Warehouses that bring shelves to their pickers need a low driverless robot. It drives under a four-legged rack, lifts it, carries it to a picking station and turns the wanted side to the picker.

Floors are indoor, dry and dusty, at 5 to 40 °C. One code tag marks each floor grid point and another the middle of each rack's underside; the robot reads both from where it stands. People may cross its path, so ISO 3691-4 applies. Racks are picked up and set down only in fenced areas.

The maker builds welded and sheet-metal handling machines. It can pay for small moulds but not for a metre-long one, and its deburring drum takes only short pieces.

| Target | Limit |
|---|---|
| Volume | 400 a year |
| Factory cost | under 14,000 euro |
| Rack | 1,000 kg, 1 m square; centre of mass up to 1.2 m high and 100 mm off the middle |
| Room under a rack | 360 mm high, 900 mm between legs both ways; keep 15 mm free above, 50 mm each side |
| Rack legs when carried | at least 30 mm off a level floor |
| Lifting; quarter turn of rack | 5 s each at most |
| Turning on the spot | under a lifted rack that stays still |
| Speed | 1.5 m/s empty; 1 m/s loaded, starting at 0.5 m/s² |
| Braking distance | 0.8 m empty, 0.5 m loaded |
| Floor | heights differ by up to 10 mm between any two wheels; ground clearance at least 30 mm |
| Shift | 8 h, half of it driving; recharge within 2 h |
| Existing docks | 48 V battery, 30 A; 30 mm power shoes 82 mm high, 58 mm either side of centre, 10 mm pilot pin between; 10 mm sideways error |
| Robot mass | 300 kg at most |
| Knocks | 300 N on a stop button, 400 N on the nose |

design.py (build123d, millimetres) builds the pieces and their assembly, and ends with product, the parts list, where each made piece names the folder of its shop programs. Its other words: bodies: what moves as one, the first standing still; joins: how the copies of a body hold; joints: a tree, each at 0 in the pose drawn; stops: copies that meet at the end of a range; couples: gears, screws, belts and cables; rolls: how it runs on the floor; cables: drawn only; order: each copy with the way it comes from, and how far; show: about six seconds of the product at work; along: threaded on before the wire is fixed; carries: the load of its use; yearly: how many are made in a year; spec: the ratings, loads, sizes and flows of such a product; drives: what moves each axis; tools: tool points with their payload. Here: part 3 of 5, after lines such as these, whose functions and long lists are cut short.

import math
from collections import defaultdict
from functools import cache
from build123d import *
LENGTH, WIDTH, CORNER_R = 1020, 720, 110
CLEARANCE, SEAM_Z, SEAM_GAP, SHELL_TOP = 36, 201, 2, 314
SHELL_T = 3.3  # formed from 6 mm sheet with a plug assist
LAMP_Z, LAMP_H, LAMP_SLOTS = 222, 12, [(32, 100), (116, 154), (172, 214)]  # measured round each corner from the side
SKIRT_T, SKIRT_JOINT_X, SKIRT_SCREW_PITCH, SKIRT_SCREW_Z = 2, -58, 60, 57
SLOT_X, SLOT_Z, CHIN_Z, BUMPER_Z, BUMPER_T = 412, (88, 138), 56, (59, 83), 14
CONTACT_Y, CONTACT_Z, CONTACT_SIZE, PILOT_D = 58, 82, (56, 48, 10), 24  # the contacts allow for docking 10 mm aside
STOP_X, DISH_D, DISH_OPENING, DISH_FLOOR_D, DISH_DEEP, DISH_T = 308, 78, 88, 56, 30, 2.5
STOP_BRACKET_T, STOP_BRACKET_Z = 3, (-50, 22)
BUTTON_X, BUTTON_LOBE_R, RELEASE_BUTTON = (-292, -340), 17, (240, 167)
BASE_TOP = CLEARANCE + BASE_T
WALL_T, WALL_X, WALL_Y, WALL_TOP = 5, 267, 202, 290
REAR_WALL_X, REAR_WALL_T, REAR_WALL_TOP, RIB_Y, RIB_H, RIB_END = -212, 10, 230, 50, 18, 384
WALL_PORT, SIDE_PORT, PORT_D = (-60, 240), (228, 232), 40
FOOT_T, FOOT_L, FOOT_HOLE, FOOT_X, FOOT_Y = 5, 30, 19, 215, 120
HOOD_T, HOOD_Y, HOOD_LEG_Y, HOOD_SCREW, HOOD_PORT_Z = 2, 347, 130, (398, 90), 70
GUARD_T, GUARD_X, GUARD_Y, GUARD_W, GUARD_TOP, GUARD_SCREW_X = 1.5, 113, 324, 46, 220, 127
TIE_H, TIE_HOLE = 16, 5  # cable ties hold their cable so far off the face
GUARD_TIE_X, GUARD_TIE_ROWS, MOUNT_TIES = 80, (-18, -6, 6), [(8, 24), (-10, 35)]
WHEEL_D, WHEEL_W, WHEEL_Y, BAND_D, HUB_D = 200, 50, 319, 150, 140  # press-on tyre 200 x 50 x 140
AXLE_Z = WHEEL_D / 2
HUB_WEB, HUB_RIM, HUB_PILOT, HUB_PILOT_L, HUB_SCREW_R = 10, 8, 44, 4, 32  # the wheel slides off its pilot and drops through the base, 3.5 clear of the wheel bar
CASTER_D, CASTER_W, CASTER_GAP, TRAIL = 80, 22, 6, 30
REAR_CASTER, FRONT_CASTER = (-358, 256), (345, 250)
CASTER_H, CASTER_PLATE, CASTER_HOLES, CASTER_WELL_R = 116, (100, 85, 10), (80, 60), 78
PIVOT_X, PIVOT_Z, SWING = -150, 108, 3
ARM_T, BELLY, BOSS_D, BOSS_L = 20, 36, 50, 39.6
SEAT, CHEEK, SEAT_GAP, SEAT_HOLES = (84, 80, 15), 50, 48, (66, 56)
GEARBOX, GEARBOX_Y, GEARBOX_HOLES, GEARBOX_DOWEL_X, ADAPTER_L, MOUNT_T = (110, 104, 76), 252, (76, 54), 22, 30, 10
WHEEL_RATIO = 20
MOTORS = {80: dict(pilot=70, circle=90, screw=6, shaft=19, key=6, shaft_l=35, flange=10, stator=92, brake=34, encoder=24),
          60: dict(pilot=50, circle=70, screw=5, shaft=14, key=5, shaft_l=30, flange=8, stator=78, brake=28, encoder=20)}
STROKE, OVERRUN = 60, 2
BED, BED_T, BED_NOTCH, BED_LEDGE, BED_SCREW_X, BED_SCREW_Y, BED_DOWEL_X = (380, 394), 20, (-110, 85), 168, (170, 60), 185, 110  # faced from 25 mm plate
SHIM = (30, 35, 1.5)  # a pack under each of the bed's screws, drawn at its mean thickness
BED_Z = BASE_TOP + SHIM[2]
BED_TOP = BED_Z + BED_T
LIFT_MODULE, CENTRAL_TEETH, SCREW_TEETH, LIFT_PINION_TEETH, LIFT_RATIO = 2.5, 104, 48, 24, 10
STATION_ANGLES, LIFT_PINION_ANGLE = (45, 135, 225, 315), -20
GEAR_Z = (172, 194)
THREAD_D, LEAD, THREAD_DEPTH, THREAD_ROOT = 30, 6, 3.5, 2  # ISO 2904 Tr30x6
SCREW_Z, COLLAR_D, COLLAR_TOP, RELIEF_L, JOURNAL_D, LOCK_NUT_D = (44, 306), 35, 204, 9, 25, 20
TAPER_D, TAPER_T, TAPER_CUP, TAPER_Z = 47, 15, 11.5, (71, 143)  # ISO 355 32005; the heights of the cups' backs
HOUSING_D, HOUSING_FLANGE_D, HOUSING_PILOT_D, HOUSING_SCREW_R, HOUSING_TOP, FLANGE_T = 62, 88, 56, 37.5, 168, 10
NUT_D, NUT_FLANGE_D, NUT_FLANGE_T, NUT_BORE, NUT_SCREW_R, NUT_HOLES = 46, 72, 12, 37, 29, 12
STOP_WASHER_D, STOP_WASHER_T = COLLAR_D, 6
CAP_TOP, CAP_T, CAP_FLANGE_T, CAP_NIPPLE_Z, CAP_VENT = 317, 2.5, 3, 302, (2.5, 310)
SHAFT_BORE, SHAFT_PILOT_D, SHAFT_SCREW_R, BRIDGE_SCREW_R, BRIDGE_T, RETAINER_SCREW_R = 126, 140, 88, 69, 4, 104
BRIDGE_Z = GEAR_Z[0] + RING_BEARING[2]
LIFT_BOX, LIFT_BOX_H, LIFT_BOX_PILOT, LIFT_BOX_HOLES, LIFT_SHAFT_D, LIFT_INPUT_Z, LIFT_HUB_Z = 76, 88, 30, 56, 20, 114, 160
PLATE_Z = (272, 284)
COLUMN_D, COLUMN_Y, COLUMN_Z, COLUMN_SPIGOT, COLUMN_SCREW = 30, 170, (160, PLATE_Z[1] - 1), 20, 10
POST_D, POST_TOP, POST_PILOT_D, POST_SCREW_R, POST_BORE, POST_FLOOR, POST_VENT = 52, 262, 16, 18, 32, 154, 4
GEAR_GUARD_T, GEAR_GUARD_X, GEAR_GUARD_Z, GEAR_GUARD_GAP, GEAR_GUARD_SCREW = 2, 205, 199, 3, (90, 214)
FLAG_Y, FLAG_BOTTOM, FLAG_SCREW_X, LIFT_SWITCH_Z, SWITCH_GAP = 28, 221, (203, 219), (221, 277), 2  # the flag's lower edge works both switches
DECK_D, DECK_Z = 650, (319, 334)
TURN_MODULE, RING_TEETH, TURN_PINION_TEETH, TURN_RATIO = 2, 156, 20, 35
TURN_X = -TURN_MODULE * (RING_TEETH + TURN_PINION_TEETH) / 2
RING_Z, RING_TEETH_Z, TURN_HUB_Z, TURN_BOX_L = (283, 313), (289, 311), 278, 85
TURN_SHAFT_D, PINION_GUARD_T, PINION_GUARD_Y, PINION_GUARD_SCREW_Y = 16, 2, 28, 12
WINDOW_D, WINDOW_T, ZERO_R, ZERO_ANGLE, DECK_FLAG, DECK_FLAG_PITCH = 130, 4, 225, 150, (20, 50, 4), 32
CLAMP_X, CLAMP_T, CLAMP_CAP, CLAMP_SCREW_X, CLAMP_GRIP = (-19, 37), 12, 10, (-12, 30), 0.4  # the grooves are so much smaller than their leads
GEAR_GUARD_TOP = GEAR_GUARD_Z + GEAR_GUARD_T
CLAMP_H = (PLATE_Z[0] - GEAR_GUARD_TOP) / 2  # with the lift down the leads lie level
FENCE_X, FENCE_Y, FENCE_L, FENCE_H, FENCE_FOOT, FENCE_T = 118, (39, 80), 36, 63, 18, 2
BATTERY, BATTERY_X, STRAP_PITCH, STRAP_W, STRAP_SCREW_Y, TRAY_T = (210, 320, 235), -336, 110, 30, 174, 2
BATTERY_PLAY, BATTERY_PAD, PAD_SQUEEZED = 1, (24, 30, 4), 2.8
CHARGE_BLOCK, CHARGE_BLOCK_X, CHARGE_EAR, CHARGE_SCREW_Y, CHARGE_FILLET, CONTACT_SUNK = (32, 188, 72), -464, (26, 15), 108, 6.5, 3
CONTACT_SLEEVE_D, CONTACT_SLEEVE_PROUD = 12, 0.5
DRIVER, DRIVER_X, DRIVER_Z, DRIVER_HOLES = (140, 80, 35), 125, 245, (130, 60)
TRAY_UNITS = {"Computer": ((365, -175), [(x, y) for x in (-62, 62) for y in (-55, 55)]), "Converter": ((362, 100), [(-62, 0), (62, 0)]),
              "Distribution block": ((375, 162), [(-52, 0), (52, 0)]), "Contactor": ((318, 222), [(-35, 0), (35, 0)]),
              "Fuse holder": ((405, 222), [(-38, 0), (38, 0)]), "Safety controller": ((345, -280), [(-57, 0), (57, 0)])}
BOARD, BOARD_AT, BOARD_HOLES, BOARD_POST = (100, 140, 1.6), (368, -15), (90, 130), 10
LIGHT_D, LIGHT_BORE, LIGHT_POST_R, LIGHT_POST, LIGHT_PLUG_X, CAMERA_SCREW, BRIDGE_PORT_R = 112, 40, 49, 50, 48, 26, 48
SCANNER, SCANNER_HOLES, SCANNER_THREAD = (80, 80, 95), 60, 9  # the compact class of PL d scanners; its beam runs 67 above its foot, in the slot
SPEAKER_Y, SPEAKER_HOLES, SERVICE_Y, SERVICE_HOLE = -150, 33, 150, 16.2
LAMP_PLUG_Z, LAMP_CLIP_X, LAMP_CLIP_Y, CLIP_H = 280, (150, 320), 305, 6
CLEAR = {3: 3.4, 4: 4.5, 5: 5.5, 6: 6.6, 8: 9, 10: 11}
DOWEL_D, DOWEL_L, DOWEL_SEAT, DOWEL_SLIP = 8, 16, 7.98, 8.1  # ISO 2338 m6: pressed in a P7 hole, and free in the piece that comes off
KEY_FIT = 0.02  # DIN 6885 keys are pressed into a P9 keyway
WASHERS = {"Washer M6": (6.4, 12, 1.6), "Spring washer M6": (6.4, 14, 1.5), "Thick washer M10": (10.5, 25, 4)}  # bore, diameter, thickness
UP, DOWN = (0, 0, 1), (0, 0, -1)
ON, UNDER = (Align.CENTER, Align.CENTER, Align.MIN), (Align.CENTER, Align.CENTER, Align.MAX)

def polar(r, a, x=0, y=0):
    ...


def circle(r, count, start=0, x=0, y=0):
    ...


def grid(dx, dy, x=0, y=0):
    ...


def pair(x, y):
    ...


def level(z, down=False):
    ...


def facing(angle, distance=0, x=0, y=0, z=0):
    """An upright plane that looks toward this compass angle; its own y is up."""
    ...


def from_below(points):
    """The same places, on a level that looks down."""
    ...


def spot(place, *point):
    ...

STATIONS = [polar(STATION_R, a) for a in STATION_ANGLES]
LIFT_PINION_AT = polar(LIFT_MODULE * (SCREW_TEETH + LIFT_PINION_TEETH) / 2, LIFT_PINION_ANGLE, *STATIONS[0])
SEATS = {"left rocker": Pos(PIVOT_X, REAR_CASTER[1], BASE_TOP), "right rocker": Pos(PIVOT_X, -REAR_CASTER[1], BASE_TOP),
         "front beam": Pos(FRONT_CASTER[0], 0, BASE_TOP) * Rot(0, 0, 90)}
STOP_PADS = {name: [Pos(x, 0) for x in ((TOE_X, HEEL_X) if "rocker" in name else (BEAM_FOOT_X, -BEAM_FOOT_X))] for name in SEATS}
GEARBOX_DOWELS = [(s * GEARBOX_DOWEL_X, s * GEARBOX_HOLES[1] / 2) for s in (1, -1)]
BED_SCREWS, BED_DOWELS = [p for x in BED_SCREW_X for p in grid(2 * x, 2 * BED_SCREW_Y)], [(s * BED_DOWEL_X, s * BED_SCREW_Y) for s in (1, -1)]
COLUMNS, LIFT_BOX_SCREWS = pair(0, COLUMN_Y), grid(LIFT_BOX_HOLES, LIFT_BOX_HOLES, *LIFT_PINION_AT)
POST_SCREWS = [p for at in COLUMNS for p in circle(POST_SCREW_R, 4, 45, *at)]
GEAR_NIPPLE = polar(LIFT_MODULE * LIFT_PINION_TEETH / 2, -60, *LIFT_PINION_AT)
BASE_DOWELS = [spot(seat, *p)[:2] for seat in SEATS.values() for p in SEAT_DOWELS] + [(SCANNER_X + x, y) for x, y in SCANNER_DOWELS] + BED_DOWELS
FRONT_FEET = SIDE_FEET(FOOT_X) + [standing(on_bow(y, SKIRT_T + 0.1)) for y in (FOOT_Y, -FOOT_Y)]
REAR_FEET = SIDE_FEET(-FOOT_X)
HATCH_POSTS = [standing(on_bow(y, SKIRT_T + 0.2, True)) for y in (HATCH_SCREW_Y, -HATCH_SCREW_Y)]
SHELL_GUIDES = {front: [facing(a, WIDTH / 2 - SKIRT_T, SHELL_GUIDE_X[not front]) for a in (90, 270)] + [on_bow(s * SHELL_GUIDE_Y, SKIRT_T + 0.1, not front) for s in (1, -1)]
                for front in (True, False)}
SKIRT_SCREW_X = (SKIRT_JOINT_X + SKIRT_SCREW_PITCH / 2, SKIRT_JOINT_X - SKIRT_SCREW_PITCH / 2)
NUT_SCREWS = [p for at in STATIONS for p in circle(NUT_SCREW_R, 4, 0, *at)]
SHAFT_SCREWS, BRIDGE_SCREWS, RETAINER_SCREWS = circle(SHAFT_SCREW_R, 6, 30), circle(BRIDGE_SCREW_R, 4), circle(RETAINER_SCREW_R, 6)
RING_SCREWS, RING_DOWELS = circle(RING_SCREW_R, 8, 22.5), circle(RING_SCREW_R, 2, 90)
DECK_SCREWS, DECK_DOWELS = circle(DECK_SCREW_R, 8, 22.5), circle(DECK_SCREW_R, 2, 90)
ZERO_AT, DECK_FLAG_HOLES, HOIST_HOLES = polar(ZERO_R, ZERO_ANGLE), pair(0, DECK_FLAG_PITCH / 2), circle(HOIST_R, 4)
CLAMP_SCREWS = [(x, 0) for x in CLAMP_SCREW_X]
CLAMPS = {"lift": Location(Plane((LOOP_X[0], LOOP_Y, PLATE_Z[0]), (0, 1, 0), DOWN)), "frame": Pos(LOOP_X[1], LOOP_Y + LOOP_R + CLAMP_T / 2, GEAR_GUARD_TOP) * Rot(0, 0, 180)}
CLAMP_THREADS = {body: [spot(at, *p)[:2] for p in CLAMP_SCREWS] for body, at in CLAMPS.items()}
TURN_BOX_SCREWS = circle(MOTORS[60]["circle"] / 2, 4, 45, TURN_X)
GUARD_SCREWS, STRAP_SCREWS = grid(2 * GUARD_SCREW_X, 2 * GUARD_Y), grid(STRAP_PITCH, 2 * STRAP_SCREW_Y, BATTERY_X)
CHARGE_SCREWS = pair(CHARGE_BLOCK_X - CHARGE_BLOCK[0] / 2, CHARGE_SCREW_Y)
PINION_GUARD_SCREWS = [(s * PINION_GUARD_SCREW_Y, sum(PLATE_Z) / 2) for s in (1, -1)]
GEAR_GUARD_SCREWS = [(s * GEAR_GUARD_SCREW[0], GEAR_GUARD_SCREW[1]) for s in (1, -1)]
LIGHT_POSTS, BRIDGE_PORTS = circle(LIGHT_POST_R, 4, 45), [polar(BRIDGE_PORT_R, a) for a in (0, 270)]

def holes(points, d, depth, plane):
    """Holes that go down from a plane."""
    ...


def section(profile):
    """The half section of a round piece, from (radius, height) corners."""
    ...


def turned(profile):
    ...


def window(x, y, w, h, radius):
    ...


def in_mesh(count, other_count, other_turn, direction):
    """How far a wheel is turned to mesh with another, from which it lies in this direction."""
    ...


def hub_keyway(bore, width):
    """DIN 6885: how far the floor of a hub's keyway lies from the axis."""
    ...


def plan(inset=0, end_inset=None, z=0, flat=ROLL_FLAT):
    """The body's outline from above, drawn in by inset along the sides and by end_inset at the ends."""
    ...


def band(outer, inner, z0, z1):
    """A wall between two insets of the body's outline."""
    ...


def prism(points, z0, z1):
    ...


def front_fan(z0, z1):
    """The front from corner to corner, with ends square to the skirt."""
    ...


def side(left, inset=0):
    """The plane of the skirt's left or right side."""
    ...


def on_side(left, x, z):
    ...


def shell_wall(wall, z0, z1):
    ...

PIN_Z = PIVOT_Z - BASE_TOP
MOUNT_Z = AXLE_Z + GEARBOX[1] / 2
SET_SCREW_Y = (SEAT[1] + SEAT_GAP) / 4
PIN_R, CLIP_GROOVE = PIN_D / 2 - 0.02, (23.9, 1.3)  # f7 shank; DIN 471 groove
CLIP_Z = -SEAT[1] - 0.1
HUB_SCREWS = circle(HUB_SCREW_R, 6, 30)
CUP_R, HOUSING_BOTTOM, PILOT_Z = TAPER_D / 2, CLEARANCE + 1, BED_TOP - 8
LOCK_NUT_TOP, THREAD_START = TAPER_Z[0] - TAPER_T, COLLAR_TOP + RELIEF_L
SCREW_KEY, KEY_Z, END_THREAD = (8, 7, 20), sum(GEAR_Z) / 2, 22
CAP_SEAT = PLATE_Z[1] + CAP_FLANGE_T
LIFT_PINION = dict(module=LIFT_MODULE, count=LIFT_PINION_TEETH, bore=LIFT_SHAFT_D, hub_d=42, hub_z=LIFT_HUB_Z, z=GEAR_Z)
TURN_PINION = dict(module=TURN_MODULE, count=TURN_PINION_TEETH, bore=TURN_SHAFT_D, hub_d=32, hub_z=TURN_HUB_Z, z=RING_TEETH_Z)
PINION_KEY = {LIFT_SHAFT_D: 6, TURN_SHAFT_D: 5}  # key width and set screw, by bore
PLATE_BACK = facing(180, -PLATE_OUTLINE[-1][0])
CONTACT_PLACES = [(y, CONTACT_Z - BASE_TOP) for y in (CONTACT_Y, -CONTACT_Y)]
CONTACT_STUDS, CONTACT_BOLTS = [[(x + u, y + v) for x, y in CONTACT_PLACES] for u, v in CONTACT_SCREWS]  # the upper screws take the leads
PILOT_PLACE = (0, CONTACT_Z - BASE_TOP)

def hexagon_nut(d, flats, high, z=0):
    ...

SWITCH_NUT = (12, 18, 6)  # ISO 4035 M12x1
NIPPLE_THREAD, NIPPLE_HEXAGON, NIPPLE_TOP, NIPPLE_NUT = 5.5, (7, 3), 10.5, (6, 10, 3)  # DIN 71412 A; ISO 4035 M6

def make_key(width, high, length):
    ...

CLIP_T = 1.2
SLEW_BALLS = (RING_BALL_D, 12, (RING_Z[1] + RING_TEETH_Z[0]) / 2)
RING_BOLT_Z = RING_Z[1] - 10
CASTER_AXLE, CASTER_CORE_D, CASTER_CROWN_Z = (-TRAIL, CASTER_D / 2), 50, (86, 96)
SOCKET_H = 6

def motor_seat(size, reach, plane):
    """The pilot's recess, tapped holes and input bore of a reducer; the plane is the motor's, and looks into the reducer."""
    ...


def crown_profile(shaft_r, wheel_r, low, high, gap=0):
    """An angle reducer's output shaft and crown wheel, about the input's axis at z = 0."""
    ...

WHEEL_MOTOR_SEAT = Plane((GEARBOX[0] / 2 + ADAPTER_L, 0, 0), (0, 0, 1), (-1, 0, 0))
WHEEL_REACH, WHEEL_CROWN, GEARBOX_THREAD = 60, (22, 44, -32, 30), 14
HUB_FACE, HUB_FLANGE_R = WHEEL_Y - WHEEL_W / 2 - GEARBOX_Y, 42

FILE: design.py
@cache
def make_wheel_gearbox_output():
    with BuildPart() as shaft:
        revolve(section(crown_profile(*WHEEL_CROWN)), Axis.Z)
        r, end = HUB_PILOT / 2 - 0.02, HUB_FACE + HUB_PILOT_L
        revolve(section([(0, WHEEL_CROWN[3]), (HUB_FLANGE_R, WHEEL_CROWN[3]), (HUB_FLANGE_R, HUB_FACE), (r, HUB_FACE), (r, end - 0.5), (r - 0.5, end), (0, end)]), Axis.Z)
        holes(HUB_SCREWS, 8, HUB_FACE - WHEEL_CROWN[3], level(HUB_FACE))
    return shaft.part


LIFT_MOTOR_SEAT = Plane((0, -LIFT_BOX / 2 - ADAPTER_L, 0), (-1, 0, 0), (0, 1, 0))
LIFT_REACH, LIFT_CROWN = 52, (14, 28, -34, LIFT_HUB_Z - LIFT_INPUT_Z)
SHAFT_KEYS = {LIFT_SHAFT_D: (6, 6, 28), TURN_SHAFT_D: (5, 5, 25)}


def key_seat(bore, z):
    """Where the underside of an output shaft's key lies."""
    return Plane((hub_keyway(bore, SHAFT_KEYS[bore][0]) - 0.3 - SHAFT_KEYS[bore][1], 0, sum(z) / 2), UP, (1, 0, 0))


def keyed_end(bore, z):
    width, high, length = SHAFT_KEYS[bore]
    with BuildPart() as end:
        revolve(section([(0, z[0]), (bore / 2, z[0]), (bore / 2, z[1] - 1), (bore / 2 - 1, z[1]), (0, z[1])]), Axis.Z)
        with Locations(key_seat(bore, z)):
            add(make_key(width - KEY_FIT, high, length - KEY_FIT), mode=Mode.SUBTRACT)
    return end.part


@cache
def make_lift_gearbox_case():
    sole = BED_TOP - LIFT_INPUT_Z
    with BuildPart() as case:
        extrude(level(sole) * window(0, 0, LIFT_BOX, LIFT_BOX, 4), LIFT_BOX_H)
        with Locations(level(sole)):
            Cylinder(LIFT_BOX_PILOT / 2 - 0.02, 5, align=UNDER)
        extrude(LIFT_MOTOR_SEAT * window(0, 0, 80, 80, 6), ADAPTER_L)
        revolve(section(crown_profile(*LIFT_CROWN, 0.5)), Axis.Z, mode=Mode.SUBTRACT)
        motor_seat(80, LIFT_REACH, LIFT_MOTOR_SEAT)
        holes(grid(LIFT_BOX_HOLES, LIFT_BOX_HOLES), 6, GEARBOX_THREAD, level(sole, True))
    return case.part


@cache
def make_lift_gearbox_output():
    with BuildPart() as shaft:
        revolve(section(crown_profile(*LIFT_CROWN)), Axis.Z)
        add(keyed_end(LIFT_SHAFT_D, (LIFT_CROWN[3], GEAR_Z[1] - LIFT_INPUT_Z)))
    return shaft.part


TURN_REACH, TURN_BOX_Z = 50, PLATE_Z[0] - TURN_BOX_L


def carrier_profile(gap=0):
    low, r = TURN_BOX_Z + TURN_REACH + 0.5 - gap, 10 + gap / 10
    return [(0, low), (24 + gap, low), (24 + gap, low + 16 + 1.1 * gap), (r, low + 16 + 1.1 * gap), (r, TURN_HUB_Z), (0, TURN_HUB_Z)]


@cache
def make_turn_reducer_case():
    with BuildPart() as case:
        for z in (TURN_BOX_Z, PLATE_Z[0] - 16):
            extrude(level(z) * window(0, 0, 60, 60, 5), 16)
        with Locations(level(TURN_BOX_Z)):
            Cylinder(29, TURN_BOX_L, align=ON)
            Cylinder(MOTORS[60]["pilot"] / 2 - 0.02, TURN_BOX_L + 4, align=ON)
        revolve(section(carrier_profile(0.5)), Axis.Z, mode=Mode.SUBTRACT)
        motor_seat(60, TURN_REACH, level(TURN_BOX_Z))
        holes(circle(MOTORS[60]["circle"] / 2, 4, 45), 5, GEARBOX_THREAD, level(PLATE_Z[0]))
    return case.part


@cache
def make_turn_reducer_output():
    with BuildPart() as shaft:
        revolve(section(carrier_profile()), Axis.Z)
        add(keyed_end(TURN_SHAFT_D, (TURN_HUB_Z, RING_TEETH_Z[1])))
    return shaft.part


# ---------------------------------------------------------------- bought: electrics

STOP_TRAVEL, STOP_DEEP = 5, 47


@cache
def make_stop_body():
    return turned([(0, -13), (11, -13), (11, 0), (14.75, 0), (14.75, 10), (13.75, 11), (9.15, 11), (9.15, 5), (0, 5)])


@cache
def make_stop_head():
    with BuildPart() as head:
        with Locations((0, 0, 20)):
            Cylinder(20, 19, align=ON)
        fillet(head.edges().group_by(Axis.Z)[-1], 9.5)
        with Locations((0, 0, 5 + STOP_TRAVEL)):
            Cylinder(9, 12, align=ON)
    return head.part


@cache
def make_stop_nut():
    with BuildPart() as nut:
        with Locations(level(-SKIRT_T)):
            Cylinder(14.5, 6, align=UNDER)
        holes([(0, 0)], 22, 6, level(-SKIRT_T))
        holes(circle(14.5, 12), 2.9, 6, level(-SKIRT_T))
    return nut.part


@cache
def make_stop_contacts():
    with BuildPart() as contacts:
        extrude(level(-13) * window(0, 0, 29.5, 29.5, 2), -6)
        with Locations((5, 0, -19), (-5, 0, -19)):
            Box(9.7, 38, STOP_DEEP - 19, align=UNDER)
        holes(grid(10, 28), 6.5, 2, level(-STOP_DEEP, True))
    return contacts.part


BUTTONS = {22: dict(head=25, high=2.2, button=17, travel=3, thread=16, deep=30, tags=3), 16: dict(head=18, high=2, button=12, travel=2.5, thread=15, deep=26, tags=4)}


@cache
def make_button_body(d):
    b = BUTTONS[d]
    floor, r = b["high"] - 2.5 - b["travel"], b["button"] / 2 + 0.1
    with BuildPart() as body:
        revolve(section([(0, -b["deep"]), (d / 2 - 1, -b["deep"]), (d / 2 - 1, -b["thread"]), (d / 2, -b["thread"]), (d / 2, 0), (b["head"] / 2, 0), (b["head"] / 2, b["high"] - 0.8),
                         (b["head"] / 2 - 0.8, b["high"]), (r, b["high"]), (r, floor), (0, floor)]), Axis.Z)
        with Locations((0, 0, -b["deep"])), GridLocations(d / (b["tags"] + 1), 0, b["tags"], 1):
            Box(0.5, 2.8, 7, align=UNDER)
    return body.part


@cache
def make_button_cap(d):
    b = BUTTONS[d]
    return turned([(0, b["high"] - 2.5), (b["button"] / 2, b["high"] - 2.5), (b["button"] / 2, b["high"]), (b["button"] / 2 - 0.3, b["high"] + 0.3), (0, b["high"] + 0.3)])


@cache
def make_button_nut(d):
    return hexagon_nut(d, BUTTONS[d]["head"], 3, -SKIRT_T - 3)


SWITCH_L = 60


@cache
def make_proximity_switch():
    """Its face is at z = 0 and looks along z."""
    return turned([(0, -SWITCH_L), (4, -SWITCH_L), (5, 8 - SWITCH_L), (6, 8 - SWITCH_L), (6, -0.5), (5.5, 0), (0, 0)])


@cache
def make_bumper():
    with BuildPart() as edge:
        add(band(-BUMPER_T, 0, *BUMPER_Z))
        add(front_fan(0, SEAM_Z), mode=Mode.INTERSECT)
        outer = [e for e in edge.edges() if abs(e.center().Z - sum(BUMPER_Z) / 2) > 10 and plan(-BUMPER_T, z=e.center().Z).distance_to(e.center()) < 0.1]
        fillet(outer, 6)
    return edge.part


STRIP_T, STRIP_H, STRIP_CORNER = 4, 18, (385, 195)

@cache
def make_lamp_strip(hand):
    """As it lies glued inside the left front corner of the shell, or (hand -1) the right one."""
    z = (LAMP_Z - STRIP_H / 2, LAMP_Z + STRIP_H / 2)
    with BuildPart() as strip:
        add(shell_wall(SHELL_T + 0.05, *z))
        add(shell_wall(SHELL_T + STRIP_T, z[0] - 1, z[1] + 1), mode=Mode.SUBTRACT)
        add(prism([(x, hand * y) for x, y in grid(400, 400, STRIP_CORNER[0] + 200, STRIP_CORNER[1] + 200)], 0, SHELL_TOP), mode=Mode.INTERSECT)
    return strip.part


GROMMETS = {40: (32, 47), 30: (24, 37), 20: (15, 26)}  # bore and flange, by hole


@cache
def make_grommet(hole, panel=2):
    """Pushed in by its tapered lip."""
    (a, b), r, f = [d / 2 for d in GROMMETS[hole]], hole / 2, 2.2
    return turned([(a, -panel - f), (r - 0.5, -panel - f), (r + 1.2, -panel), (r, -panel), (r, 0), (b, 0), (b - 1, f), (a, f)])


PEG_R = TIE_HOLE / 2 + 0.02
PEG = [(0, -4.5), (PEG_R - 0.7, -4.5), (PEG_R, -3.5), (PEG_R, 0)]


def cable_loop(d, high):
    with Locations(Plane.YZ), Locations((0, high)):
        Cylinder(d / 2 + 1.4, 5)
        Cylinder(d / 2 + 0.1, 5, mode=Mode.SUBTRACT)


@cache
def make_cable_tie(d):
    """Closed on a cable that runs along x; it stands on z = 0."""
    with BuildPart() as tie:
        revolve(section(PEG + [(4, 0), (4, 1.5), (1.8, 2.5), (1.8, TIE_H), (0, TIE_H)]), Axis.Z)
        cable_loop(d, TIE_H)
    return tie.part


@cache
def make_cable_clip():
    with BuildPart() as clip:
        extrude(window(0, 0, 19, 19, 2), CLIP_H / 2)
        cable_loop(4, CLIP_H)
    return clip.part


LAMP_PLUG = (44, 14, 12)


@cache
def make_lamp_connector():
    """The socket on its peg, with the plug in it toward -x."""
    length, w, h = LAMP_PLUG
    with BuildPart() as connector:
        revolve(section(PEG + [(0, 0)]), Axis.Z)
        with Locations(Plane.YZ), Locations((0, h / 2)):
            Box(w - 2, h - 2, length)
            with Locations((0, 0, length / 4 - 3)):
                Box(w, h, length / 2 + 6)
    return connector.part


LUG_T, LUG_END, LUG_TUBE = 1.7, 18, 5.5


@cache
def make_charge_lug():
    """Its lead leaves along x."""
    with BuildPart() as lug:
        with BuildSketch():
            with Locations((3, 0)):
                SlotOverall(16, 10)
            Circle(3.2, mode=Mode.SUBTRACT)
        extrude(amount=LUG_T)
        with Locations(Plane.YZ.offset(LUG_END)), Locations((0, LUG_TUBE / 2 + 0.1)):
            Cylinder(LUG_TUBE / 2, 10, align=UNDER)
            Cylinder(1.9, 8, align=UNDER, mode=Mode.SUBTRACT)
    return lug.part


SERVICE_THREAD, SERVICE_DEEP = (16, 1.5, 15), 19


@cache
def make_service_socket():
    r, long = SERVICE_THREAD[0] / 2, SERVICE_THREAD[2]
    return turned([(0, -SERVICE_DEEP), (3.5, -SERVICE_DEEP), (3.5, -long), (r, -long), (r, 0), (10, 0), (10, 4), (6, 4), (6, -5), (4.2, -5), (4.2, 3.5), (0, 3.5)])


@cache
def make_service_nut():
    return hexagon_nut(SERVICE_THREAD[0], 19, 3, -HOOD_T - 3)


def cased(size, feet, screw=4, flange=2, sockets=(), socket=(10, 10, 6)):
    """A unit's case on a flange with holes, and its sockets as (plane, point)."""
    w, h, t = size
    with BuildPart() as unit:
        extrude(window(0, 0, w, h, 3), t)
        extrude(window(0, 0, 2 * max(x for x, y in feet) + 2.5 * screw, min(h, 2 * max(y for x, y in feet) + 5 * screw), 2), flange)
        holes(feet, CLEAR[screw], flange, level(flange))
        for plane, point in sockets:
            with Locations(plane), Locations(point):
                Box(*socket, align=ON)
    return unit.part


DRIVER_SOCKETS = {name: (level(DRIVER[2]), at) for name, at in (("in", (-40, 26)), ("supply", (0, 26)), ("out", (40, 26)), ("input 1", (-40, 0)), ("encoder", (0, 0)),
                                                                ("input 2", (20, 0)), ("input 3", (40, 0)), ("motor", (0, -26)))}
COMPUTER, CONVERTER, DISTRIBUTOR, FUSE, CONTACTOR, CONTROLLER = (110, 120, 45), (110, 70, 35), (90, 40, 30), (60, 30, 28), (56, 52), (100, 56, 42)
CONTROLLER_SOCKETS = {"board": (level(CONTROLLER[2]), (0, 12))}
COMPUTER_SOCKETS = {name: (facing(180, COMPUTER[0] / 2), (45 - 15 * k, 28)) for k, name in enumerate(("drivers", "battery", "speaker", "scanner", "board", "floor camera", "rack camera"))}
CONVERTER_SOCKETS = {"plus": (level(CONVERTER[2]), (42, 20)), "minus": (level(CONVERTER[2]), (22, 20)), "24 V": (level(CONVERTER[2]), (-42, -20))}
DISTRIBUTOR_SOCKETS = {name: (level(DISTRIBUTOR[2]), (36 - 14.4 * k, 0)) for k, name in enumerate(("minus", "plus", "right wheel", "lift", "left wheel", "turn"))}
FUSE_SOCKETS = {"in": (level(FUSE[2]), (18, 0)), "out": (level(FUSE[2]), (-18, 0))}
CONTACTOR_SOCKETS = {"in": (level(CONTACTOR[1]), (0, 13)), "out": (level(CONTACTOR[1]), (0, -13)), "coil": (level(CONTACTOR[1]), (-18, 0))}
BATTERY_SOCKETS = {"plus": (facing(90, BATTERY[1] / 2), (20, 205)), "minus": (facing(90, BATTERY[1] / 2), (-20, 205)), "data": (facing(270, BATTERY[1] / 2), (0, 205)),
                   "switch": (facing(90, BATTERY[1] / 2), (BATTERY_X - BUTTON_X[1], SEAM_Z - BASE_TOP - TRAY_T)),
                   **{name: (facing(180, BATTERY[0] / 2), (y, 150)) for name, y in (("charge plus", -CONTACT_Y), ("pilot", 0), ("charge minus", CONTACT_Y))}}


@cache
def make_servo_driver():
    return cased((DRIVER[0] - 24, *DRIVER[1:]), grid(*DRIVER_HOLES), 4, 3, DRIVER_SOCKETS.values(), (16, 16, SOCKET_H))


@cache
def make_computer():
    with BuildPart() as computer:
        add(cased(COMPUTER, TRAY_UNITS["Computer"][1], sockets=COMPUTER_SOCKETS.values()))
        with Locations(level(COMPUTER[2])):
            with GridLocations(0, 10, 1, 9):
                Box(COMPUTER[0] - 10, 3, 8, align=ON)
            with Locations(*pair(40, 52)):
                Cylinder(4, 40, align=ON)  # radio aerials
    return computer.part


@cache
def make_safety_controller():
    return cased(CONTROLLER, TRAY_UNITS["Safety controller"][1], sockets=CONTROLLER_SOCKETS.values(), socket=(36, 12, SOCKET_H))


@cache
def make_converter():
    return cased(CONVERTER, TRAY_UNITS["Converter"][1], sockets=CONVERTER_SOCKETS.values())


@cache
def make_distribution_block():
    return cased(DISTRIBUTOR, TRAY_UNITS["Distribution block"][1], sockets=DISTRIBUTOR_SOCKETS.values(), socket=(11, 24, SOCKET_H))


@cache
def make_fuse_holder():
    return cased(FUSE, TRAY_UNITS["Fuse holder"][1], sockets=FUSE_SOCKETS.values(), socket=(14, 14, SOCKET_H))


@cache
def make_contactor():
    with BuildPart() as contactor:
        add(cased((30, 30, CONTACTOR[1]), TRAY_UNITS["Contactor"][1], sockets=CONTACTOR_SOCKETS.values()))
        Cylinder(CONTACTOR[0] / 2, CONTACTOR[1], align=ON)
    return contactor.part


@cache
def make_battery():
    w, d, h = BATTERY
    with BuildPart() as pack:
        extrude(window(0, 0, w, d, 6), h)
        chamfer(pack.edges().filter_by(Plane.XY), 2.5)
        for y in (100, -100):  # hand grips
            extrude(level(h) * window(0, y, 70, 30, 8), -20, mode=Mode.SUBTRACT)
        for plane, point in BATTERY_SOCKETS.values():
            with Locations(plane), Locations(point):
                Box(18, 18, SOCKET_H, align=ON)
    return pack.part


CAMERA, LENS = (29, 29, 43), (28, 25)
CAMERA_SOCKET = (facing(90, CAMERA[1] / 2), (0, 24))


@cache
def make_camera():
    with BuildPart() as camera:
        add(cased(CAMERA, circle(CAMERA_SCREW, 2), 3, 3, [CAMERA_SOCKET], (8, 8, SOCKET_H)))
        top = CAMERA[2] + LENS[1]
        revolve(section([(0, CAMERA[2]), (LENS[0] / 2, CAMERA[2]), (LENS[0] / 2, top), (11, top), (9, top - 3), (0, top - 2)]), Axis.Z)
    return camera.part


SCANNER_SOCKETS = {"supply": (facing(270, SCANNER[1] / 2), (-12, 22)), "data": (facing(270, SCANNER[1] / 2), (4, 22))}


@cache
def make_scanner():
    w, d, h = SCANNER
    with BuildPart() as scanner:
        extrude(window(0, 0, w, d, 8), 46)
        revolve(section([(0, 46), (38, 46), (38, 50), (31, 52), (36, h - 13), (38, h - 12), (38, h - 2), (36, h), (0, h)]), Axis.Z)
        holes(grid(SCANNER_HOLES, SCANNER_HOLES), 5, SCANNER_THREAD, level(0, True))
        for plane, point in SCANNER_SOCKETS.values():
            holes([point], 9, 4, plane)
    return scanner.part


SPEAKER_DEEP = 18


@cache
def make_speaker():
    """Its flange lies on z = 0, and the sound goes to -z."""
    with BuildPart() as speaker:
        extrude(window(0, 0, 40, 40, 3), 2)
        revolve(section([(0, 2), (17, 2), (15, 8), (15, SPEAKER_DEEP), (0, SPEAKER_DEEP)]), Axis.Z)
        revolve(section([(0, 0), (16, 0), (6, 5), (0, 4)]), Axis.Z, mode=Mode.SUBTRACT)
        holes(grid(SPEAKER_HOLES, SPEAKER_HOLES), 3.2, 2, level(2))
    return speaker.part


# ---------------------------------------------------------------- assembly: where each copy stands, on which body, and when it goes in

AT, BODIES, JOINS, JOINTS, COUPLES, STOPS, DRIVES, ROLLS, SCREWS = defaultdict(list), {"frame": []}, [], [], [], [], [], [], {}
# Screws are class 8.8 or better, and go in with medium threadlocker, except those of the charging contacts.
SCREW_KINDS = {"Cap screw": "ISO4762", "Button screw": "ISO7380", "Sunk screw": "ISO10642", "Set screw": "ISO4026"}
HOME, CLEAR_OF_ALL = Location(), 450


def fit(piece, places=HOME, body="frame"):
    """Notes the places of copies of a piece, and gives their names."""
    names = []
    for place in places if isinstance(places, list) else [places]:
        AT[piece].append(Location(place) if isinstance(place, Plane) else place)
        names.append(f"{piece}-{len(AT[piece])}")
    BODIES.setdefault(body, []).extend(names)
    return names


def way_of(place, *direction):
    return [round(a - b, 6) for a, b in zip(spot(place, *direction), spot(place, 0, 0, 0))]


def put(copies, way=UP, travel=CLEAR_OF_ALL, **more):
    return [{"put": copies, "from": list(way), "travel": travel, **more}]


def group(name, steps, way=UP, travel=CLEAR_OF_ALL):
    return [{"group": name, "steps": steps}] + put(["@" + name], way, travel)


def join(kind, copies, to):
    JOINS.extend([copy, other, kind] for copy in copies for other in to)
    return copies


def screws(kind, d, length, place, points=((0, 0),), body="frame"):
    """Screws whose heads bear on this place's plane, and the step that drives them."""
    place, piece = Location(place) if isinstance(place, Plane) else place, f"{kind} M{d}x{length}"
    SCREWS[piece] = {"bought": f"{SCREW_KINDS[kind]} M{d}x{length}"}
    return put(fit(piece, [place * Pos(*p) for p in points], body), way_of(place, *UP), length + 12)


def on(place, plane):
    return place * Location(plane)


def joint(name, parent, place, kind="hinge", **more):
    """A joint along this place's z; the body that it moves has its name."""
    JOINTS.append({"name": name, "type": kind, "on": parent, "moves": name, "at": spot(place, 0, 0, 0), "axis": way_of(place, *UP), **more})
    return name


def couple(follows, drive, ratio, between, **more):
    COUPLES.append({"follows": follows, "drive": drive, "ratio": ratio, "between": between, **more})


MOTOR_AT, UNIT_AT = {}, {}


def servo(name, size, place, body, gearbox, output, drive, ratio, plugs=()):
    """A servo motor on its reducer: gives the reducer's input, the motor's stator and rotor, and the steps that fit the motor."""
    m, rotor_body = MOTORS[size], joint(f"{name} rotor", body, place)
    MOTOR_AT[name] = place
    sleeve_copy, rotor = fit(f"{gearbox} input", place, rotor_body), fit(f"Servo {size} rotor", place, rotor_body)
    case = [copy for part in ["stator", "encoder"] + ["brake"] * bool(m["brake"]) + list(plugs) for copy in fit(f"Servo {size} {part}", place, body)]
    couple(rotor_body, drive, ratio, sleeve_copy + output, unit=True)
    bolts = screws("Cap screw", m["screw"], {6: 20, 5: 16}[m["screw"]], on(place, level(-m["flange"], True)), circle(m["circle"] / 2, 4, 45), body)
    return sleeve_copy, case[:1] + rotor, put(case + rotor, way_of(place, *DOWN), 120) + bolts


def frame_steps():
    base = fit("Base plate")
    sides = join("weld", fit("Side wall", [HOME, Rot(0, 0, 180)]), base)  # MIG fillets, continuous, as every rack loads them anew
    front, rear = join("weld", fit("Front wall"), base + sides), join("weld", fit("Rear wall"), base + sides)
    ribs = join("weld", fit("Nose rib", [facing(270, 0, WALL_X, y, BASE_TOP) for y in (RIB_Y, WALL_T - RIB_Y)]), base + front)
    bars = join("weld", fit("Wheel bar", [facing(a, WIDTH / 2 - SKIRT_T, z=BASE_TOP) for a in (90, 270)]), base)
    dowels = join("press", fit("Dowel", [Pos(x, y, BASE_TOP - DOWEL_L / 2) for x, y in BASE_DOWELS]), base)
    return [{"put": base}] + put(front) + put(rear) + put(sides[:1], (0, 1, 0)) + put(sides[1:], (0, -1, 0)) + put(ribs) + put(bars) + put(dowels)


WHEEL_LEADS, LIFT_LEADS = (12, 6), (12, 6)  # power with the brake's cores, and encoder


def bed_steps():
    """The lift's bed, with the guide posts and the lift drive screwed to it from below.
    First the base is gauged at the bed's eight screws, and the shim packs are made up until their tops lie in one plane within 0.05."""
    shims = fit("Shim pack", [Pos(x, math.copysign(BED[1] / 2 - SHIM[1] / 2, y), BASE_TOP) * Rot(0, 0, 180 * (y < 0)) for x, y in BED_SCREWS])
    bed, posts, under = fit("Lift bed"), fit("Guide post", [Pos(*at) for at in COLUMNS]), level(BED_Z, True)
    steps = [{"put": bed}] + put(posts) + screws("Sunk screw", 8, 35, under, POST_SCREWS)
    for post, at in zip(posts, COLUMNS):
        steps += put(join("press", fit("Guide bush", Pos(*at, POST_TOP)), [post]))
    steps += lift_drive_steps() + screws("Sunk screw", 6, 30, under, from_below(LIFT_BOX_SCREWS))
    return put(shims) + group("lift bed", steps) + screws("Cap screw", 8, 30, level(BED_TOP), BED_SCREWS)


def centre_steps():
    """The camera shaft, the central gear on it, and the two cameras."""
    body, turn = joint("central gear", "frame", Pos(0, 0, GEAR_Z[0])), Rot(0, 0, 180 / CENTRAL_TEETH)
    post, gear, under = fit("Camera shaft"), fit("Central gear", turn, body), turn * Pos(0, 0, GEAR_Z[0])
    bearing = join("press", fit("Gear bearing outer ring", under, body), gear) + fit("Gear bearing balls", under, body) + fit("Gear bearing inner ring", under)
    wheel = ([{"put": gear}] + put(bearing, DOWN) + put(fit("Bearing retainer", under, body), DOWN)
             + screws("Cap screw", 4, 8, on(under, level(-3, True)), RETAINER_SCREWS, body))
    top, bottom, ring = Pos(0, 0, BRIDGE_Z + BRIDGE_T), Location(level(BRIDGE_Z, True)), Location(level(BRIDGE_Z - LIGHT_POST, True))
    UNIT_AT.update({"floor camera": bottom, "rack camera": top * Rot(0, 0, -90), "light ring": ring})
    plate = fit("Camera bridge", Pos(0, 0, BRIDGE_Z))
    bridge = [{"put": plate}] + put(join("snap", fit("Bridge grommet", [top * Pos(*p) for p in BRIDGE_PORTS]), plate))
    for name in ("floor camera", "rack camera"):
        bridge += put(fit("Camera", UNIT_AT[name]), way_of(UNIT_AT[name], *UP)) + screws("Cap screw", 3, 6, UNIT_AT[name] * Pos(0, 0, 3), circle(CAMERA_SCREW, 2))
    bridge += (put(fit("Standoff M3x50", [bottom * Pos(*p) for p in LIGHT_POSTS]), DOWN) + screws("Cap screw", 3, 8, top, LIGHT_POSTS)
               + put(fit("Light ring", ring), DOWN) + screws("Cap screw", 3, 6, ring * Pos(0, 0, BOARD[2]), LIGHT_POSTS))
    return (put(post) + screws("Cap screw", 6, 20, level(BED_TOP + FLANGE_T), SHAFT_SCREWS) + group("central gear", wheel)
            + group("cameras", bridge) + screws("Cap screw", 4, 12, top, BRIDGE_SCREWS))


def pinion_steps(piece, shaft, place, body, bore, hub_z, z, **teeth_of):
    """A pinion with its key and set screw on a reducer's shaft."""
    key = join("press", fit("Key {}x{}x{}".format(*SHAFT_KEYS[bore]), on(place, key_seat(bore, (hub_z, z[1]))), body), shaft)
    d, length = PINION_KEY[bore], {6: 10, 5: 8}[PINION_KEY[bore]]
    return (put(key, way_of(place, 1, 0, 0)) + put(fit(piece, place, body))
            + screws("Set screw", d, length, on(place, facing(90, bore / 2 + length, z=(hub_z + z[0]) / 2)), body=body))


def lift_drive_steps():
    at = Pos(*LIFT_PINION_AT)
    body, box = joint("lift pinion", "frame", at * Pos(0, 0, GEAR_Z[0])), at * Pos(0, 0, LIFT_INPUT_Z)
    turn = Rot(0, 0, in_mesh(LIFT_PINION_TEETH, SCREW_TEETH, STATION_ANGLES[0], LIFT_PINION_ANGLE))
    output = fit("Lift gearbox output", box * turn, body)
    shaft, motor, motor_steps = servo("lift", 80, on(box, LIFT_MOTOR_SEAT), "frame", "Lift gearbox", output, body, LIFT_RATIO)
    DRIVES.append({"joint": "lift", "by": motor, "rated": 15000, "peak": 30000, "speed": 15, "brake": True})
    steps = [{"put": fit("Lift gearbox case", box) + shaft + output}] + motor_steps + pinion_steps("Lift pinion", output, at * turn, body, **LIFT_PINION)
    return group("lift drive", steps)


STATION_PLACES = [Pos(*at) * Rot(0, 0, a) for at, a in zip(STATIONS, STATION_ANGLES)]


def station_steps(k):
    """A lift screw in its housing, on two taper roller bearings; a pin socket draws the lock nut tight from below."""
    at = STATION_PLACES[k - 1]
    body, housing = joint(f"screw {k}", "frame", at * Pos(0, 0, TAPER_Z[1])), fit("Screw housing", at)
    steps, screw = [{"put": housing}], fit("Lift screw", at, body)
    upper, lower = [put(fit("Taper bearing cup", place) + fit("Taper bearing cone", place, body), way_of(place, *UP))
                    for place in (on(at, level(TAPER_Z[1])), on(at, level(TAPER_Z[0], True)))]
    steps += lower + put(fit("Cone spacer", at, body)) + upper
    key = join("press", fit("Key 8x7x20", on(at, Plane((JOURNAL_D / 2 - 4, 0, KEY_Z), UP, (1, 0, 0))), body), screw)
    spindle = [{"put": screw}] + put(key, way_of(at, 1, 0, 0)) + put(fit("Screw gear", at, body), DOWN)
    steps += (put(join("press", fit("Shaft seal", on(at, level(HOUSING_TOP, True))), housing)) + put(fit("Seal sleeve", at, body)) + group(f"spindle {k}", spindle)
              + put(fit("Lock nut", on(at, level(LOCK_NUT_TOP, True)), body), DOWN) + put(join("press", fit("End cover", at * Pos(0, 0, HOUSING_BOTTOM)), housing), DOWN))
    return group(f"station {k}", steps) + screws("Cap screw", 6, 20, on(at, level(BED_TOP + FLANGE_T)), circle(HOUSING_SCREW_R, 4, 45))


def caster_steps(name, parent, x, y, turn=0):
    at, axle = Pos(x, y), Location(facing(90, 0, x - TRAIL, y, CASTER_D / 2))
    swivel = joint(f"{name} swivel", parent, Pos(x, y, CASTER_CROWN_Z[1]))
    wheel = joint(f"{name} caster", swivel, axle)
    tyres = fit("Caster tyre", [axle * Pos(0, 0, s * (CASTER_W + CASTER_GAP) / 2) for s in (1, -1)], wheel)
    ROLLS.append([wheel] + tyres)
    unit = fit("Caster plate", at * Rot(0, 0, turn), parent) + fit("Caster fork", at, swivel) + fit("Caster core", axle, wheel) + tyres
    steps, under = put(unit, DOWN), on(at * Rot(0, 0, turn), level(CASTER_H - CASTER_PLATE[2], True))
    for p in grid(*CASTER_HOLES):  # each screw comes in from the side, over the tyres
        bolt, out = screws("Cap screw", 8, 20, under, [p], parent)[0]["put"], math.copysign(25, way_of(under, *p, 0)[1])
        steps += [{"put": bolt, "path": [[0, 0, -20.2], [0, out, 0], [0, 0, -200]]}]
    return steps


def tie_steps(d, places, to, body="frame"):
    """Cable ties, pushed into their holes."""
    return put(join("press", fit(f"Cable tie {d}", places, body), to), way_of(places[0], *UP), 25)


def grommet_steps(piece, place, to):
    return put(join("snap", fit(piece, place), to), way_of(Location(place), *UP), 25)


def swing_steps(name, piece, mounts, outfit):
    """An arm with what it carries, pinned in its seat; the seat is then bolted to the base."""
    seat_at = SEATS[name]
    pivot = seat_at * Pos(0, 0, PIN_Z) * Rot(90, 0, 0)
    joint(name, "frame", pivot, range=[-SWING, SWING], holds_by="load")  # the floor sets it, through the wheels
    plate = fit(piece, pivot, name)
    boss, seat = join("weld", fit("Pivot boss", pivot, name), plate), fit("Pivot seat", seat_at)
    steps = [{"put": plate}] + put(boss, way_of(pivot, *UP))
    for mount, place in mounts:
        steps += put(join("weld", fit(mount, place, name), plate), DOWN)
    for face in (on(pivot, level(BOSS_L / 2)), on(pivot, level(-BOSS_L / 2, True))):
        steps += put(join("press", fit("Pivot bush", face, name), boss), way_of(face, *UP))
    pads = join("glue", fit("Stop pad", [seat_at * place for place in STOP_PADS[name]]), ["Base plate-1"])
    STOPS.extend({"joint": name, "at": a, "between": plate + [pad]} for a, pad in zip((-SWING, SWING), pads))
    head = pivot * Pos(0, 0, SEAT[1] / 2)
    pin = fit("Pivot pin", head)
    steps += (put(seat, DOWN) + put(pin, way_of(head, *UP))
              + put(join("snap", fit("Circlip", head * Pos(0, 0, CLIP_Z - CLIP_T)), pin), way_of(head, *DOWN))
              + screws("Set screw", 6, 12, seat_at * Pos(0, SET_SCREW_Y, PIN_Z + PIN_R + 12)) + outfit())
    return put(pads) + group(name, steps) + screws("Cap screw", 8, 25, seat_at * Pos(0, 0, SEAT[2]), grid(*SEAT_HOLES))


def rocker_steps(hand, s):
    name, box = f"{hand} rocker", Location(Plane((0, s * GEARBOX_Y, AXLE_Z), (1, 0, 0), (0, s, 0)))
    caster, mount = (REAR_CASTER[0], s * REAR_CASTER[1]), Pos(0, s * GEARBOX_Y, MOUNT_Z) * Rot(0, 0, 90 - 90 * s)

    def outfit():
        wheel, hub_at = joint(f"{hand} wheel", name, Location(facing(90, s * WHEEL_Y, z=AXLE_Z))), box * Pos(0, 0, HUB_FACE)
        output, hub = fit("Wheel gearbox output", box, wheel), fit("Wheel hub", hub_at, wheel)
        tread, tyre_band = fit("Wheel tread", hub_at, wheel), join("press", fit("Tread band", hub_at, wheel), hub)
        flange = Location(facing(180, -WHEEL_MOTOR_SEAT.origin.X, 0, s * GEARBOX_Y, AXLE_Z))
        shaft, motor, motor_steps = servo(f"{hand} wheel", 80, flange, name, "Wheel gearbox", output, wheel, s * WHEEL_RATIO)
        DRIVES.append({"joint": wheel, "by": motor, "rated": 45, "peak": 135, "speed": 860, "brake": True})
        ROLLS.append([wheel] + tread)
        plate = [f"Gearbox mount-{len(AT['Gearbox mount'])}"]
        dowels = put(join("press", fit("Dowel", [mount * Pos(*p, -DOWEL_L / 2) for p in GEARBOX_DOWELS], name), plate), DOWN)
        ties = [step for d, p in zip(WHEEL_LEADS, MOUNT_TIES) for step in tie_steps(d, [mount * Pos(*p, MOUNT_T)], plate, name)]
        drive = group(f"{hand} drive", [{"put": fit("Wheel gearbox case", box, name) + shaft + output}] + motor_steps, DOWN)
        return (caster_steps(f"{hand} rear", name, *caster) + dowels + drive + screws("Cap screw", 8, 20, mount * Pos(0, 0, MOUNT_T), grid(*GEARBOX_HOLES), name)
                + group(wheel, [{"put": hub}] + put(tyre_band + tread, (0, -s, 0)), (0, s, 0)) + screws("Cap screw", 8, 20, hub_at * Pos(0, 0, HUB_WEB), HUB_SCREWS, wheel) + ties)

    return swing_steps(name, "Rocker arm", [("Gearbox mount", mount), ("Caster mount", Pos(*caster, CASTER_H))], outfit)


def beam_steps():
    casters = dict(zip(("left front", "right front"), pair(*FRONT_CASTER)))
    mounts = [("Caster mount", Pos(*at, CASTER_H) * Rot(0, 0, 90)) for at in casters.values()]
    return swing_steps("front beam", "Front beam", mounts, lambda: [step for name, at in casters.items() for step in caster_steps(name, "front beam", *at, 90)])


def switch_steps(place, wall, body="frame"):
    """A proximity switch, screwed into a wall and locked by a nut; wall is the way from the switch's face to the wall's back."""
    back = way_of(place, *DOWN)
    return put(fit("Proximity switch", place, body), back, wall + 5) + put(fit("Switch nut", place * Pos(0, 0, -wall - SWITCH_NUT[2]), body), back, SWITCH_L - wall + 5)


def washered(washer, d, length, place, points, body="frame"):
    """Cap screws on washers."""
    return (put(fit(washer, [place * Pos(*p) for p in points], body), way_of(place, *UP), 30)
            + screws("Cap screw", d, length, place * Pos(0, 0, WASHERS[washer][2]), points, body))


def clamp_steps(body):
    """A clamp for the lift's three leads, which are laid in before the cap."""
    at = CLAMPS[body]
    return ([step for half in ("Clamp block", "Clamp cap") for step in put(fit(half, at, body), way_of(at, *UP))]
            + screws("Cap screw", 5, 55, at * Pos(0, 0, CLAMP_H + CLAMP_CAP), CLAMP_SCREWS, body))


def lift_steps():
    """Gear guard, nuts, and the lift plate with the turning drive. The drive is plugged in and its leads are clamped on the bench; it goes in and comes out so."""
    body, top, roof = joint("lift", "frame", Pos(0, 0, PLATE_Z[0]), "slide", range=[0, STROKE]), level(PLATE_Z[1]), Pos(*GEAR_NIPPLE, GEAR_GUARD_Z)
    guard, fences = fit("Gear guard"), [Pos(FENCE_X, y, GEAR_GUARD_TOP) * Rot(0, 0, a) for y, a in zip(FENCE_Y, (0, 180))]
    steps = group("gear guard", [{"put": guard}] + put(join("weld", fit("Lead fence", fences), guard))  # spot welds
                  + put(join("press", fit("Clinch nut", [Pos(*p) * level(GEAR_GUARD_Z, True).location for p in CLAMP_THREADS["frame"]]), guard), DOWN, 20)
                  + put(fit("Grease nipple", roof * Pos(0, 0, GEAR_GUARD_T)), UP, 20) + put(fit("Nipple nut", roof * Pos(0, 0, -NIPPLE_NUT[2])), DOWN, 20))
    for a in (90, 270):
        steps += screws("Button screw", 4, 6, facing(a + 180, GEAR_GUARD_T - WALL_Y), GEAR_GUARD_SCREWS)
    # Each nut is run down on to its screw's collar, which levels all four. It is bolted where it stops: the plate's slots find four of its twelve holes.
    for k, at in enumerate(STATION_PLACES, 1):
        steps += (put(fit("Lift nut", at, body), UP, 18 * LEAD, lead=LEAD, at=spot(at, 0, 0, 0)) + put(fit("Stop washer", at * Pos(0, 0, SCREW_Z[1]), f"screw {k}"))
                  + screws("Sunk screw", 8, 25, at * Pos(0, 0, SCREW_Z[1] + STOP_WASHER_T), body=f"screw {k}"))
        couple(f"screw {k}", body, -360 / LEAD, [f"Lift screw-{k}", f"Lift nut-{k}"])
    couple("central gear", "screw 1", -SCREW_TEETH / CENTRAL_TEETH, ["Central gear-1", "Screw gear-1"])
    couple("lift pinion", "screw 1", -SCREW_TEETH / LIFT_PINION_TEETH, ["Lift pinion-1", "Screw gear-1"])
    plate, at = fit("Lift plate", HOME, body), Pos(TURN_X, 0)
    pinion_body, turn = joint("turn pinion", body, at * Pos(0, 0, PLATE_Z[0])), Rot(0, 0, in_mesh(TURN_PINION_TEETH, RING_TEETH, 0, 180))
    output = fit("Turn reducer output", at * turn, pinion_body)
    shaft, motor, motor_steps = servo("turn", 60, at * Pos(0, 0, TURN_BOX_Z), body, "Turn reducer", output, pinion_body, TURN_RATIO, ("power plug", "encoder plug"))
    DRIVES.append({"joint": "turntable", "by": motor, "rated": 295, "peak": 450, "speed": 60, "brake": True})  # the driver keeps the peak to what the reducer's shaft bears
    drive = [{"put": fit("Turn reducer case", at, body) + shaft + output}] + motor_steps + pinion_steps("Turn pinion", output, at * turn, pinion_body, **TURN_PINION)
    face = DECK_Z[0] - DECK_FLAG[2] - SWITCH_GAP
    UNIT_AT["zero switch"] = Pos(*ZERO_AT, face)
    carriage = ([{"put": plate}] + put(fit("Guide column", [Pos(*p) for p in COLUMNS], body), DOWN) + washered("Thick washer M10", COLUMN_SCREW, 25, Location(top), COLUMNS, body)
                + group("turning drive", drive, DOWN) + screws("Sunk screw", 5, 20, top, TURN_BOX_SCREWS, body)
                + put(fit("Pinion guard", HOME, body), (-1, 0, 0)) + screws("Button screw", 4, 8, PLATE_BACK.offset(PINION_GUARD_T), PINION_GUARD_SCREWS, body)
                + put(fit("Lift flag", Pos(0, FLAG_Y), body), DOWN) + screws("Cap screw", 4, 12, level(PLATE_Z[0] - 3, True), [(x, -FLAG_Y) for x in FLAG_SCREW_X], body)
                + switch_steps(UNIT_AT["zero switch"], face - PLATE_Z[0], body) + clamp_steps(body))
    steps += group("lift plate", carriage) + clamp_steps("frame")
    for k, at in enumerate(STATION_PLACES, 1):
        nipple = on(at, facing(0, NUT_D / 2, z=CAP_NIPPLE_Z))
        steps += group(f"cap {k}", [{"put": fit("Nut cap", at, body)}] + put(fit("Grease nipple", nipple, body), way_of(nipple, *UP), 20))
    return steps + screws("Cap screw", 6, 25, level(CAP_SEAT), NUT_SCREWS, body)

def slewing_steps():
    """All four dowels are pressed into the ring on the bench, each with its own ring backed up."""
    body = joint("turntable", "lift", Pos(0, 0, SLEW_BALLS[2]))
    inner, outer = fit("Slewing inner ring", HOME, "lift"), fit("Slewing outer ring", HOME, body)
    couple("turn pinion", body, -RING_TEETH / TURN_PINION_TEETH, ["Turn pinion-1"] + outer)
    ring = ([{"put": inner + fit("Slewing balls", HOME, "lift") + outer}]
            + put(join("press", fit("Dowel", [Pos(*p, RING_Z[0] - DOWEL_L / 2) for p in RING_DOWELS], "lift"), inner), DOWN)
            + put(join("press", fit("Dowel", [Pos(*p, DECK_Z[0] - DOWEL_L / 2) for p in DECK_DOWELS], body), outer)))
    return group("slewing ring", ring) + screws("Cap screw", 8, 30, level(RING_BOLT_Z), RING_SCREWS, "lift")


GUARD_LEADS = {"start": ((1, 0), 4), "minus": ((1, 1), 8), "plus": ((1, 2), 8), "right stop": ((-1, 1), 4), "data": ((-1, 2), 4)}  # side and row on the wheel guards, and diameter


def supply_steps():
    """Grommets, drivers, wheel guards, charging contacts and battery."""
    steps = grommet_steps("Grommet 40", facing(0, WALL_X, 0, *WALL_PORT), ["Front wall-1"])
    for k, a in enumerate((90, 270), 1):
        steps += grommet_steps("Grommet 40", facing(a, WALL_Y + WALL_T, SIDE_PORT[0], z=SIDE_PORT[1]), [f"Side wall-{k}"])
        place = Plane((*polar(WALL_Y + WALL_T, a), LAMP_PLUG_Z), (1, 0, 0), (*polar(1, a), 0))
        steps += put(join("press", fit("Lamp connector", place), [f"Side wall-{k}"]), place.z_dir, 25)
    for name, a, x in (("turn", 90, DRIVER_X), ("left wheel", 90, -DRIVER_X), ("right wheel", 270, -DRIVER_X), ("lift", 270, DRIVER_X)):
        UNIT_AT[name] = at = Location(facing(a, WALL_Y + WALL_T, x, z=DRIVER_Z))
        steps += put(fit("Servo driver", at), way_of(at, *UP)) + screws("Cap screw", 4, 8, at * Pos(0, 0, 3), grid(*DRIVER_HOLES))
    steps += put(fit("Wheel guard", [Pos(*p, BASE_TOP) for p in pair(0, GUARD_Y)])) + screws("Button screw", 5, 8, level(BASE_TOP + GUARD_T), GUARD_SCREWS)
    for (s, row), d in GUARD_LEADS.values():
        places = [Pos(x, s * (GUARD_Y + GUARD_TIE_ROWS[row]), GUARD_TOP + GUARD_T / 2) for x in (GUARD_TIE_X, -GUARD_TIE_X)]
        steps += tie_steps(d, places, [f"Wheel guard-{1 if s > 0 else 2}"])
    at, sunk = Location(facing(180, -CHARGE_BLOCK_X, z=BASE_TOP)), CHARGE_BLOCK[0] - CONTACT_SUNK
    back, ears = on(at, level(0, True)), Pos(0, 0, BASE_TOP + CHARGE_EAR[1])
    studs, lugs = from_below(CONTACT_STUDS), back * Pos(0, 0, CONTACT_SLEEVE_PROUD)
    block = ([{"put": fit("Charge block", at)}] + put(fit("Charge contact", [at * Pos(*p, sunk) for p in CONTACT_PLACES]), (-1, 0, 0))
             + put(fit("Pilot contact", at * Pos(*PILOT_PLACE, sunk)), (-1, 0, 0))
             + washered("Washer M6", 6, 40, back, from_below(CONTACT_BOLTS + [PILOT_PLACE]))  # the pilot's thin lead lies under its washer
             + put(fit("Contact sleeve", [back * Pos(*p, -sunk) for p in studs]), (1, 0, 0)) + put(fit("Charge lug", [lugs * Pos(*p) * Rot(0, 0, -90) for p in studs]), (1, 0, 0))
             + washered("Spring washer M6", 6, 40, lugs * Pos(0, 0, LUG_T), studs))
    UNIT_AT["Battery"] = pack = Pos(BATTERY_X, 0, BASE_TOP + TRAY_T)
    steps += (group("charging contacts", block) + washered("Washer M6", 6, 25, ears, CHARGE_SCREWS)
              + put(fit("Battery tray", Pos(BATTERY_X, 0, BASE_TOP))) + put(fit("Battery", pack)))
    for k, x in enumerate((STRAP_PITCH / 2, -STRAP_PITCH / 2), 1):
        strap = fit("Battery strap", pack * Pos(x, 0))
        pads = [pack * Pos(*p, BATTERY[2] + PAD_SQUEEZED - BATTERY_PAD[2]) for p in pair(x, BATTERY[1] / 2 - 20)]
        steps += group(f"strap {k}", [{"put": strap}] + put(join("glue", fit("Battery pad", pads), strap), DOWN))
    return steps + screws("Button screw", 5, 12, level(BASE_TOP + 2 * TRAY_T), STRAP_SCREWS)


def stop_steps(hand, place):
    at, out = place * Pos(0, 0, DISH_T - DISH_DEEP), way_of(place, *UP)
    UNIT_AT[f"{hand} stop"], back = at, way_of(place, *DOWN)
    head = joint(f"{hand} stop", "frame", on(at, level(0, True)), "slide", range=[0, STOP_TRAVEL])
    return (put(fit("Stop dish", place), out, 60) + put(fit("Stop body", at) + fit("Stop head", at, head), out, 80)
            + put(fit("Stop nut", at * Pos(0, 0, SKIRT_T - STOP_BRACKET_T - DISH_T)), back, 40) + put(fit("Stop contacts", at), back, 40))


def button_steps(name, d, x, z):
    UNIT_AT[name] = at = side(True).location * Pos(*on_side(True, x, z))
    cap = joint(f"{name} button", "frame", on(at, level(0, True)), "slide", range=[0, BUTTONS[d]["travel"]])
    return (put(fit(f"Button {d} body", at) + fit(f"Button {d} cap", at, cap), (0, 1, 0), 60)
            + put(fit(f"Button {d} nut", at), (0, -1, 0), 60))


def skirt_steps(front):
    """Half of the skirt, with its welded feet and its buttons; it slides on from its end."""
    name, way = ("Front skirt", 1) if front else ("Rear skirt", -1)
    half, feet, stop = fit(name), FRONT_FEET if front else REAR_FEET, side(front).location * Pos(*on_side(front, way * STOP_X, SEAM_Z))
    steps = [{"put": half}] + put(join("weld", fit("Skirt foot", feet[:2]), half)) + put(join("weld", fit("Stop bracket", stop), half), way_of(stop, *DOWN), 100)
    for place in SHELL_GUIDES[front]:  # spot welds
        steps += put(join("weld", fit("Shell guide", place), half))
    if front:
        rail = join("weld", fit("Bumper rail"), half)  # butt welds, ground flush
        steps += put(rail, DOWN) + put(join("weld", fit("Skirt foot", feet[2:]), rail), DOWN)
        steps += put(join("glue", fit("Bumper"), rail), (1, 0, 0)) + button_steps("release", 16, *RELEASE_BUTTON)
    else:
        steps += put(join("weld", fit("Hatch post", HATCH_POSTS), half))
        steps += [step for key, x in zip(("start", "power"), BUTTON_X) for step in button_steps(key, 22, x, SEAM_Z)]
        feet = feet + HATCH_POSTS
    steps = group(name.lower(), steps + stop_steps("left" if front else "right", stop), (way, 0, 0), 700)
    steps += screws("Button screw", 5, 12, level(BASE_TOP + FOOT_T), [spot(foot, -FOOT_HOLE, 0)[:2] for foot in feet])
    for left in (True, False):
        steps += screws("Button screw", 5, 8, side(left), [on_side(left, SKIRT_SCREW_X[not front], SKIRT_SCREW_Z)])
    return steps
